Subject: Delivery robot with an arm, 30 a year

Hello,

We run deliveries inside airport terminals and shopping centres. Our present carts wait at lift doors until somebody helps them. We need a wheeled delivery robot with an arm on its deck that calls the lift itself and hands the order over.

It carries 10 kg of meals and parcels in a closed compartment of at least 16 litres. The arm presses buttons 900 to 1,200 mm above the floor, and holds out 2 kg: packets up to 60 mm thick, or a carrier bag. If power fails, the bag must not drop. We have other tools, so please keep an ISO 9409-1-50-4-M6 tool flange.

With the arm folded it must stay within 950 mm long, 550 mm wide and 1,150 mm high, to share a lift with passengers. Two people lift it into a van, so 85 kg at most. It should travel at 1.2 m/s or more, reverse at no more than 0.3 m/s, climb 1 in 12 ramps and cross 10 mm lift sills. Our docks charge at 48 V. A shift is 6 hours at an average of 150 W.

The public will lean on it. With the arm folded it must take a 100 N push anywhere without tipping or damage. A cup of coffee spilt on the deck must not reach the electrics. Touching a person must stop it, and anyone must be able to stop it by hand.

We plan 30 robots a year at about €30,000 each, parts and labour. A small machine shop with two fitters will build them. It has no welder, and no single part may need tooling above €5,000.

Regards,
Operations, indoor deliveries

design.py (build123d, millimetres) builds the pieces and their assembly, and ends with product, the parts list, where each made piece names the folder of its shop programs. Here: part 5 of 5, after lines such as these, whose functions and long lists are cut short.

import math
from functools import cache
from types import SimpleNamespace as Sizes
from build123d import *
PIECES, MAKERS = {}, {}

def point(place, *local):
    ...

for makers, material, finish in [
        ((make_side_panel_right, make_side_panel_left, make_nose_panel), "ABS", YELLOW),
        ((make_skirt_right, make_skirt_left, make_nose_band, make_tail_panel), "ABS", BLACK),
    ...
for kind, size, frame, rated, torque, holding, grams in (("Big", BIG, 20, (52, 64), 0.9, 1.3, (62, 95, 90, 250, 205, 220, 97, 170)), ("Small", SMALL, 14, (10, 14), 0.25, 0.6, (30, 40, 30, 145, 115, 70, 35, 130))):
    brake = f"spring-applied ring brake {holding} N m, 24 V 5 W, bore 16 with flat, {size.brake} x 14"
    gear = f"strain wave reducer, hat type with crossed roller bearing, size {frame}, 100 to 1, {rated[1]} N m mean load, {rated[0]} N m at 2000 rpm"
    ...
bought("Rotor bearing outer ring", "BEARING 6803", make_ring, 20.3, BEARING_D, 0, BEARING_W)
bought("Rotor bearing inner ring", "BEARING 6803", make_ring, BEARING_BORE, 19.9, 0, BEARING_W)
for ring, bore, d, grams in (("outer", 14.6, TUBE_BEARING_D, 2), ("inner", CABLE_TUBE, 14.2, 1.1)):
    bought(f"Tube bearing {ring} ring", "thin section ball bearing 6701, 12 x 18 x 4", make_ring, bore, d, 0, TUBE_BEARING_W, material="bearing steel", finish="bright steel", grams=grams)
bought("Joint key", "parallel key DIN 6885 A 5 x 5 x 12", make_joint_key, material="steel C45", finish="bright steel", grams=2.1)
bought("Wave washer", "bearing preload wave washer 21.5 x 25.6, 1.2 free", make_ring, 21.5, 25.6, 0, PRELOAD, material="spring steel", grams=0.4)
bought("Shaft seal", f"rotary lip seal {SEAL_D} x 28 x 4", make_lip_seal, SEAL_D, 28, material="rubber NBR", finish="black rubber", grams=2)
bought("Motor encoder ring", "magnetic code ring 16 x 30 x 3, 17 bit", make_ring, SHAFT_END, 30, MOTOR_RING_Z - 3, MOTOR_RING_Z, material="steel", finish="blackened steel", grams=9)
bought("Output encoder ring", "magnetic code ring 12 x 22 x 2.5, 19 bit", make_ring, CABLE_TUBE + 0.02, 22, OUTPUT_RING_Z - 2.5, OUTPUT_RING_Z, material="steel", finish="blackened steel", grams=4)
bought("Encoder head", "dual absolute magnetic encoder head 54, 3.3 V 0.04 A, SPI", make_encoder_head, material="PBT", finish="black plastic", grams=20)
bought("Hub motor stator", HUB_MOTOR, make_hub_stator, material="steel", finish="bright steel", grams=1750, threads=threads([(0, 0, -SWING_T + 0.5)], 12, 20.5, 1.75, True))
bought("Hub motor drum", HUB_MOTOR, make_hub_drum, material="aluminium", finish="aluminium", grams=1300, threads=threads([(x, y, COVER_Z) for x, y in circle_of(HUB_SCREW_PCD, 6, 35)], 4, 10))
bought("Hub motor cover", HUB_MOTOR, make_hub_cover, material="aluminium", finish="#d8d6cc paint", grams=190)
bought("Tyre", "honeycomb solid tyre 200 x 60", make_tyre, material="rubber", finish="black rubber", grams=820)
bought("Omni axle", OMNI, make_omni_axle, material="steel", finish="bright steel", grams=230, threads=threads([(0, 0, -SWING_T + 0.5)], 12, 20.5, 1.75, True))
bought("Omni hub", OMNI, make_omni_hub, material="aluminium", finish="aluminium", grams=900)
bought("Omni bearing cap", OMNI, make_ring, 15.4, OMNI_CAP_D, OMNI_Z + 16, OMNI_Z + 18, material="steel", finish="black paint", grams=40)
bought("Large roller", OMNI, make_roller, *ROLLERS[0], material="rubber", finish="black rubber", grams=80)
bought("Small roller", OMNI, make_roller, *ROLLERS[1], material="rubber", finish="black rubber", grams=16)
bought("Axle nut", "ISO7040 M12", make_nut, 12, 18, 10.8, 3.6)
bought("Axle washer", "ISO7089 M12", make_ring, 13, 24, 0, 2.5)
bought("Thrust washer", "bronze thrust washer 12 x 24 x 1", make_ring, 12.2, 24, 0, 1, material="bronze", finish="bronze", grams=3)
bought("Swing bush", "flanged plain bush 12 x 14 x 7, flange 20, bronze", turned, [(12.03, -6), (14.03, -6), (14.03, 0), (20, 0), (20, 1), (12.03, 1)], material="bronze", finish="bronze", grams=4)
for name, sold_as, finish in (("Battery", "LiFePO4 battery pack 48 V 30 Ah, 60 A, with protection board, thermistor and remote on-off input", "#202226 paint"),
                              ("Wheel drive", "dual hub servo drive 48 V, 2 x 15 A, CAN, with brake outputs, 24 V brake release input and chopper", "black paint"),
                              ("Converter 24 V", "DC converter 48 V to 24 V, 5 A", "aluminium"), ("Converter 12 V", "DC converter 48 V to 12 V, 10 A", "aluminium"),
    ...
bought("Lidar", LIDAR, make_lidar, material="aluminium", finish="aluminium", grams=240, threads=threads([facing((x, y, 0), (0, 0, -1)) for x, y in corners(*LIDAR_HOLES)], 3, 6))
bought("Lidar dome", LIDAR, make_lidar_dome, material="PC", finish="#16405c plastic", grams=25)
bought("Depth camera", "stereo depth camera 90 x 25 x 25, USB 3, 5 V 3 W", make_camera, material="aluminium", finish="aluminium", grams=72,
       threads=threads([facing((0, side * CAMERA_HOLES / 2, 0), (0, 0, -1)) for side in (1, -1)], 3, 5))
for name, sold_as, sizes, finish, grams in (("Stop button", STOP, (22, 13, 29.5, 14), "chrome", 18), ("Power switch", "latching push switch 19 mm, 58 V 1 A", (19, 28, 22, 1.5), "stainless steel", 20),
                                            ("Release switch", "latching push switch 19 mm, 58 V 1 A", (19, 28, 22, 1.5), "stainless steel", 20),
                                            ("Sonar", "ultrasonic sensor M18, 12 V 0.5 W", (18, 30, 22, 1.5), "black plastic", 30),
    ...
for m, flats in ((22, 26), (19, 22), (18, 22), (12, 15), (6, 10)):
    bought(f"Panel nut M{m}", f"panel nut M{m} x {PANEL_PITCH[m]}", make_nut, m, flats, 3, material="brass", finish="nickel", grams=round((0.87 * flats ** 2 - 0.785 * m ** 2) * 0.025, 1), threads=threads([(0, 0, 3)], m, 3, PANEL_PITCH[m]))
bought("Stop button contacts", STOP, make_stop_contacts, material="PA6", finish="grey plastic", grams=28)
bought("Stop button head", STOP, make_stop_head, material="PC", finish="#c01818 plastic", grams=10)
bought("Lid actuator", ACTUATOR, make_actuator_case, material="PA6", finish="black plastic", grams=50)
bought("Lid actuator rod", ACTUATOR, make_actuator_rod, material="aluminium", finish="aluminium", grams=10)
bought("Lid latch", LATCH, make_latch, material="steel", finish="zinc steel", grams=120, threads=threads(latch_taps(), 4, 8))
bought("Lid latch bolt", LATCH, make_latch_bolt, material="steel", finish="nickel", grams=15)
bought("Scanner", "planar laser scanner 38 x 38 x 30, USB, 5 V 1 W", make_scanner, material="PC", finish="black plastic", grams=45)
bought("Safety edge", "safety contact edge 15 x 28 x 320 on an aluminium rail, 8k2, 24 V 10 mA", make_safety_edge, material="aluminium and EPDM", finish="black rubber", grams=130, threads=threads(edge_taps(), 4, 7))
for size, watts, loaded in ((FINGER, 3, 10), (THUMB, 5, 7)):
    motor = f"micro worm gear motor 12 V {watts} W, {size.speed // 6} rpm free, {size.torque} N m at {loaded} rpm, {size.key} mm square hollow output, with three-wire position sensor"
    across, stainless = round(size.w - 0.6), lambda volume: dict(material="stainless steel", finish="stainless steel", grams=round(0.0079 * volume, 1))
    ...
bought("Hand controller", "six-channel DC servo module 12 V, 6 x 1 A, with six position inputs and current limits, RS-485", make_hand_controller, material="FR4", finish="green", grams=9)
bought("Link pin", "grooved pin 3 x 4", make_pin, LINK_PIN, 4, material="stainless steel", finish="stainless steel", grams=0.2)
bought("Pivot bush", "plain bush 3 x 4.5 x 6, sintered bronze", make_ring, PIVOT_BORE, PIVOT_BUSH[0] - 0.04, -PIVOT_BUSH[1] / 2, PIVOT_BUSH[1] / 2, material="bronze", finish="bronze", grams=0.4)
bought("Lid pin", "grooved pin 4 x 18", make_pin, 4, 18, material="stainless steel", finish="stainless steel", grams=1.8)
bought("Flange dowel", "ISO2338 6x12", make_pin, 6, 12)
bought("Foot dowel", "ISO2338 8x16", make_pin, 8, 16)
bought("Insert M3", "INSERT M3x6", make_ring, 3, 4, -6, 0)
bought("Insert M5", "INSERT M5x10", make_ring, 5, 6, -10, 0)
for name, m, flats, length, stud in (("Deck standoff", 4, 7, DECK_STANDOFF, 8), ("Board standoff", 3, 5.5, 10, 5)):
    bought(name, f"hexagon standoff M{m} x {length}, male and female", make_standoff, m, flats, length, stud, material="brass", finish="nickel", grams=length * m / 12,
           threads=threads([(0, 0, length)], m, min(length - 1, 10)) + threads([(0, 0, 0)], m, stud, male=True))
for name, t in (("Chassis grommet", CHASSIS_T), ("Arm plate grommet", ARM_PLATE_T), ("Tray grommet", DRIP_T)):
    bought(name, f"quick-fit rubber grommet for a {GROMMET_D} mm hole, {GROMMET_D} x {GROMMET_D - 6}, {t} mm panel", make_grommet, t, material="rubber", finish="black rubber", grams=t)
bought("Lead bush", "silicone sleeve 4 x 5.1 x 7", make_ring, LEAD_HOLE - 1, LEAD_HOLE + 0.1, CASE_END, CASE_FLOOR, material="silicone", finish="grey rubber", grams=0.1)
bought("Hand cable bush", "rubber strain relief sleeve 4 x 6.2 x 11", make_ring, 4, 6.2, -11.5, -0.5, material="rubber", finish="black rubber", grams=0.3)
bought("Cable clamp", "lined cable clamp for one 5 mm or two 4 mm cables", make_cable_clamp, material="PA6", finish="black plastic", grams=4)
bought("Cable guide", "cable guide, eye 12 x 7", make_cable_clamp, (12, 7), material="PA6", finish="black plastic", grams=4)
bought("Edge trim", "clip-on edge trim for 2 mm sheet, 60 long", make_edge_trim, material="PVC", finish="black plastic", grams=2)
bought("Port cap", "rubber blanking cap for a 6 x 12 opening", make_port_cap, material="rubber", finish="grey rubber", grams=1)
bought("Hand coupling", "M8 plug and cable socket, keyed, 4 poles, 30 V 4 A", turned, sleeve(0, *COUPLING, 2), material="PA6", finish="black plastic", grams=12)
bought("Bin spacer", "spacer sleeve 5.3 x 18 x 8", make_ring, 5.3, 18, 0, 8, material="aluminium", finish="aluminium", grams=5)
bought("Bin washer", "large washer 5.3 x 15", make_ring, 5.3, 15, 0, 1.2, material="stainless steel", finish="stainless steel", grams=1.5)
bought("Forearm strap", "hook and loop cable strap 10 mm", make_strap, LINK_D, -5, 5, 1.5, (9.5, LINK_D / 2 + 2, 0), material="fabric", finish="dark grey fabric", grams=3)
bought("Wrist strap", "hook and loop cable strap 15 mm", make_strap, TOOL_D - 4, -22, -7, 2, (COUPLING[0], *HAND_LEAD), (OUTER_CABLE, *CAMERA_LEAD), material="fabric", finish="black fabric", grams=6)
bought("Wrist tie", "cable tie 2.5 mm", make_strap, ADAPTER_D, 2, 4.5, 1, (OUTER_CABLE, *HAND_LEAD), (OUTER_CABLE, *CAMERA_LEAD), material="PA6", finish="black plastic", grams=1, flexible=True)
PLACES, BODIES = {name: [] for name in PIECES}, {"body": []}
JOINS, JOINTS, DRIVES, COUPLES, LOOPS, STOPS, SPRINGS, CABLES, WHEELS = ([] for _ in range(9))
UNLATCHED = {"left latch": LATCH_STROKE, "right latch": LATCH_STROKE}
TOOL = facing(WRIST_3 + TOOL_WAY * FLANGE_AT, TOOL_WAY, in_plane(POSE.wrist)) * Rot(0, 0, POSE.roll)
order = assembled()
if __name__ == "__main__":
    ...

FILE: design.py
    # Supply: the tail's switch wakes the 48 V 30 Ah pack (60 A). It feeds the 40 A fuse, then two contactors in series, then the drive bus: arm controller (15 A), wheel drive (2 x 15 A in the phases) and the lid's 12 V 3 A.
    # Ahead of the contactors, behind the 15 A fuse, the power board feeds the converters and takes their rails back: 24 V 5 A for safety relay, contactor coils and brake release, 12 V 10 A for computer, router and hand, each on its own fuse.
    # The charge contacts (10 A) reach the pack through two ideal diodes in series and a fuse. The wheel drive's chopper burns returned energy in the braking resistor.
    # Stop: both contacts of the four buttons (in series), the two safety edges (each on its own input, as their 8k2 resistors would add up in series) and the computer's watchdog go to the safety relay. It drops both contactors and opens the hand's 12 V, so every drive is dead; the brakes close by their springs.
    # Brake release: only while stopped, the relay's NC contact gives 24 V to the tail's release switch (wheels) and to the button on the arm's foot (joints, while it is held and the arm is supported).
    # With a flat pack, 24 V at the arm's socket feeds the same rail.
    # Each arm joint: 48 V (15 A plugs and terminals), CAN and the release line come through the hollow shafts to its driver board, which feeds the motor (red; 7 A, 12 A peak), the brake (blue, pulsed to 24 V)
    # and the encoder head on its pin header. The arm controller and the switch on the last board terminate the CAN bus.
    # Each hub motor: phases, encoder and brake in one cable from its axle to the wheel drive, which has CAN from the computer. Lid actuator and latches: the power board's H bridge and switch, commanded by the computer.
    # Hand (12 V 4 A and RS-485, through the coupling at the wrist) and wrist camera (USB): the two outer cables. The hand controller drives the six worm gear motors (red, black) and reads their position sensors (grey).
    # Lidar, scanner, tail camera, sonars and floor sensors: from the computer.
    product = {
        "name": "Wheeled delivery robot with a deck-mounted arm", "yearly": 30, "pieces": PIECES, "bodies": BODIES, "joins": JOINS, "joints": JOINTS, "stops": STOPS, "loops": LOOPS,
        "couples": COUPLES, "springs": SPRINGS, "drives": DRIVES, "cables": CABLES, "order": order,
        "rolls": {"along": [-1, 0, 0], "wheels": WHEELS},
        "tools": [{"on": "Tool flange-1", "at": point(TOOL), "payload_kg": 2}],  # 3 kg at the flange, of which hand and camera take one
        "carries": [{"on": ["Cargo bin-1"], "newtons": 100}],
        "spec": {"grams": 81000, "volts": 48, "watts": 150, "run_hours": 6},
        "show": [{"move": {"roll": 400, **UNLATCHED}, "seconds": 1.2},
                 {"move": {"J2": -48, "J3": 60, "J4": -40, "J5": 24, "J6": 90, "little finger": -70, "ring finger": -70, "middle finger": -70, "forefinger": -70, "thumb": -55, "lid stroke": 14}, "seconds": 1.8},
                 {"move": {"J1": 150, "thumb swing": 80, "lid stroke": 28}, "seconds": 1.8},
                 {"move": {"J1": -40, "J2": -70, "J3": 85, "J4": 0, "J5": 70, "J6": -60, "little finger": -55, "ring finger": -55, "middle finger": -55, "forefinger": -55, "thumb": -35, "lid stroke": 14}, "seconds": 2}]}
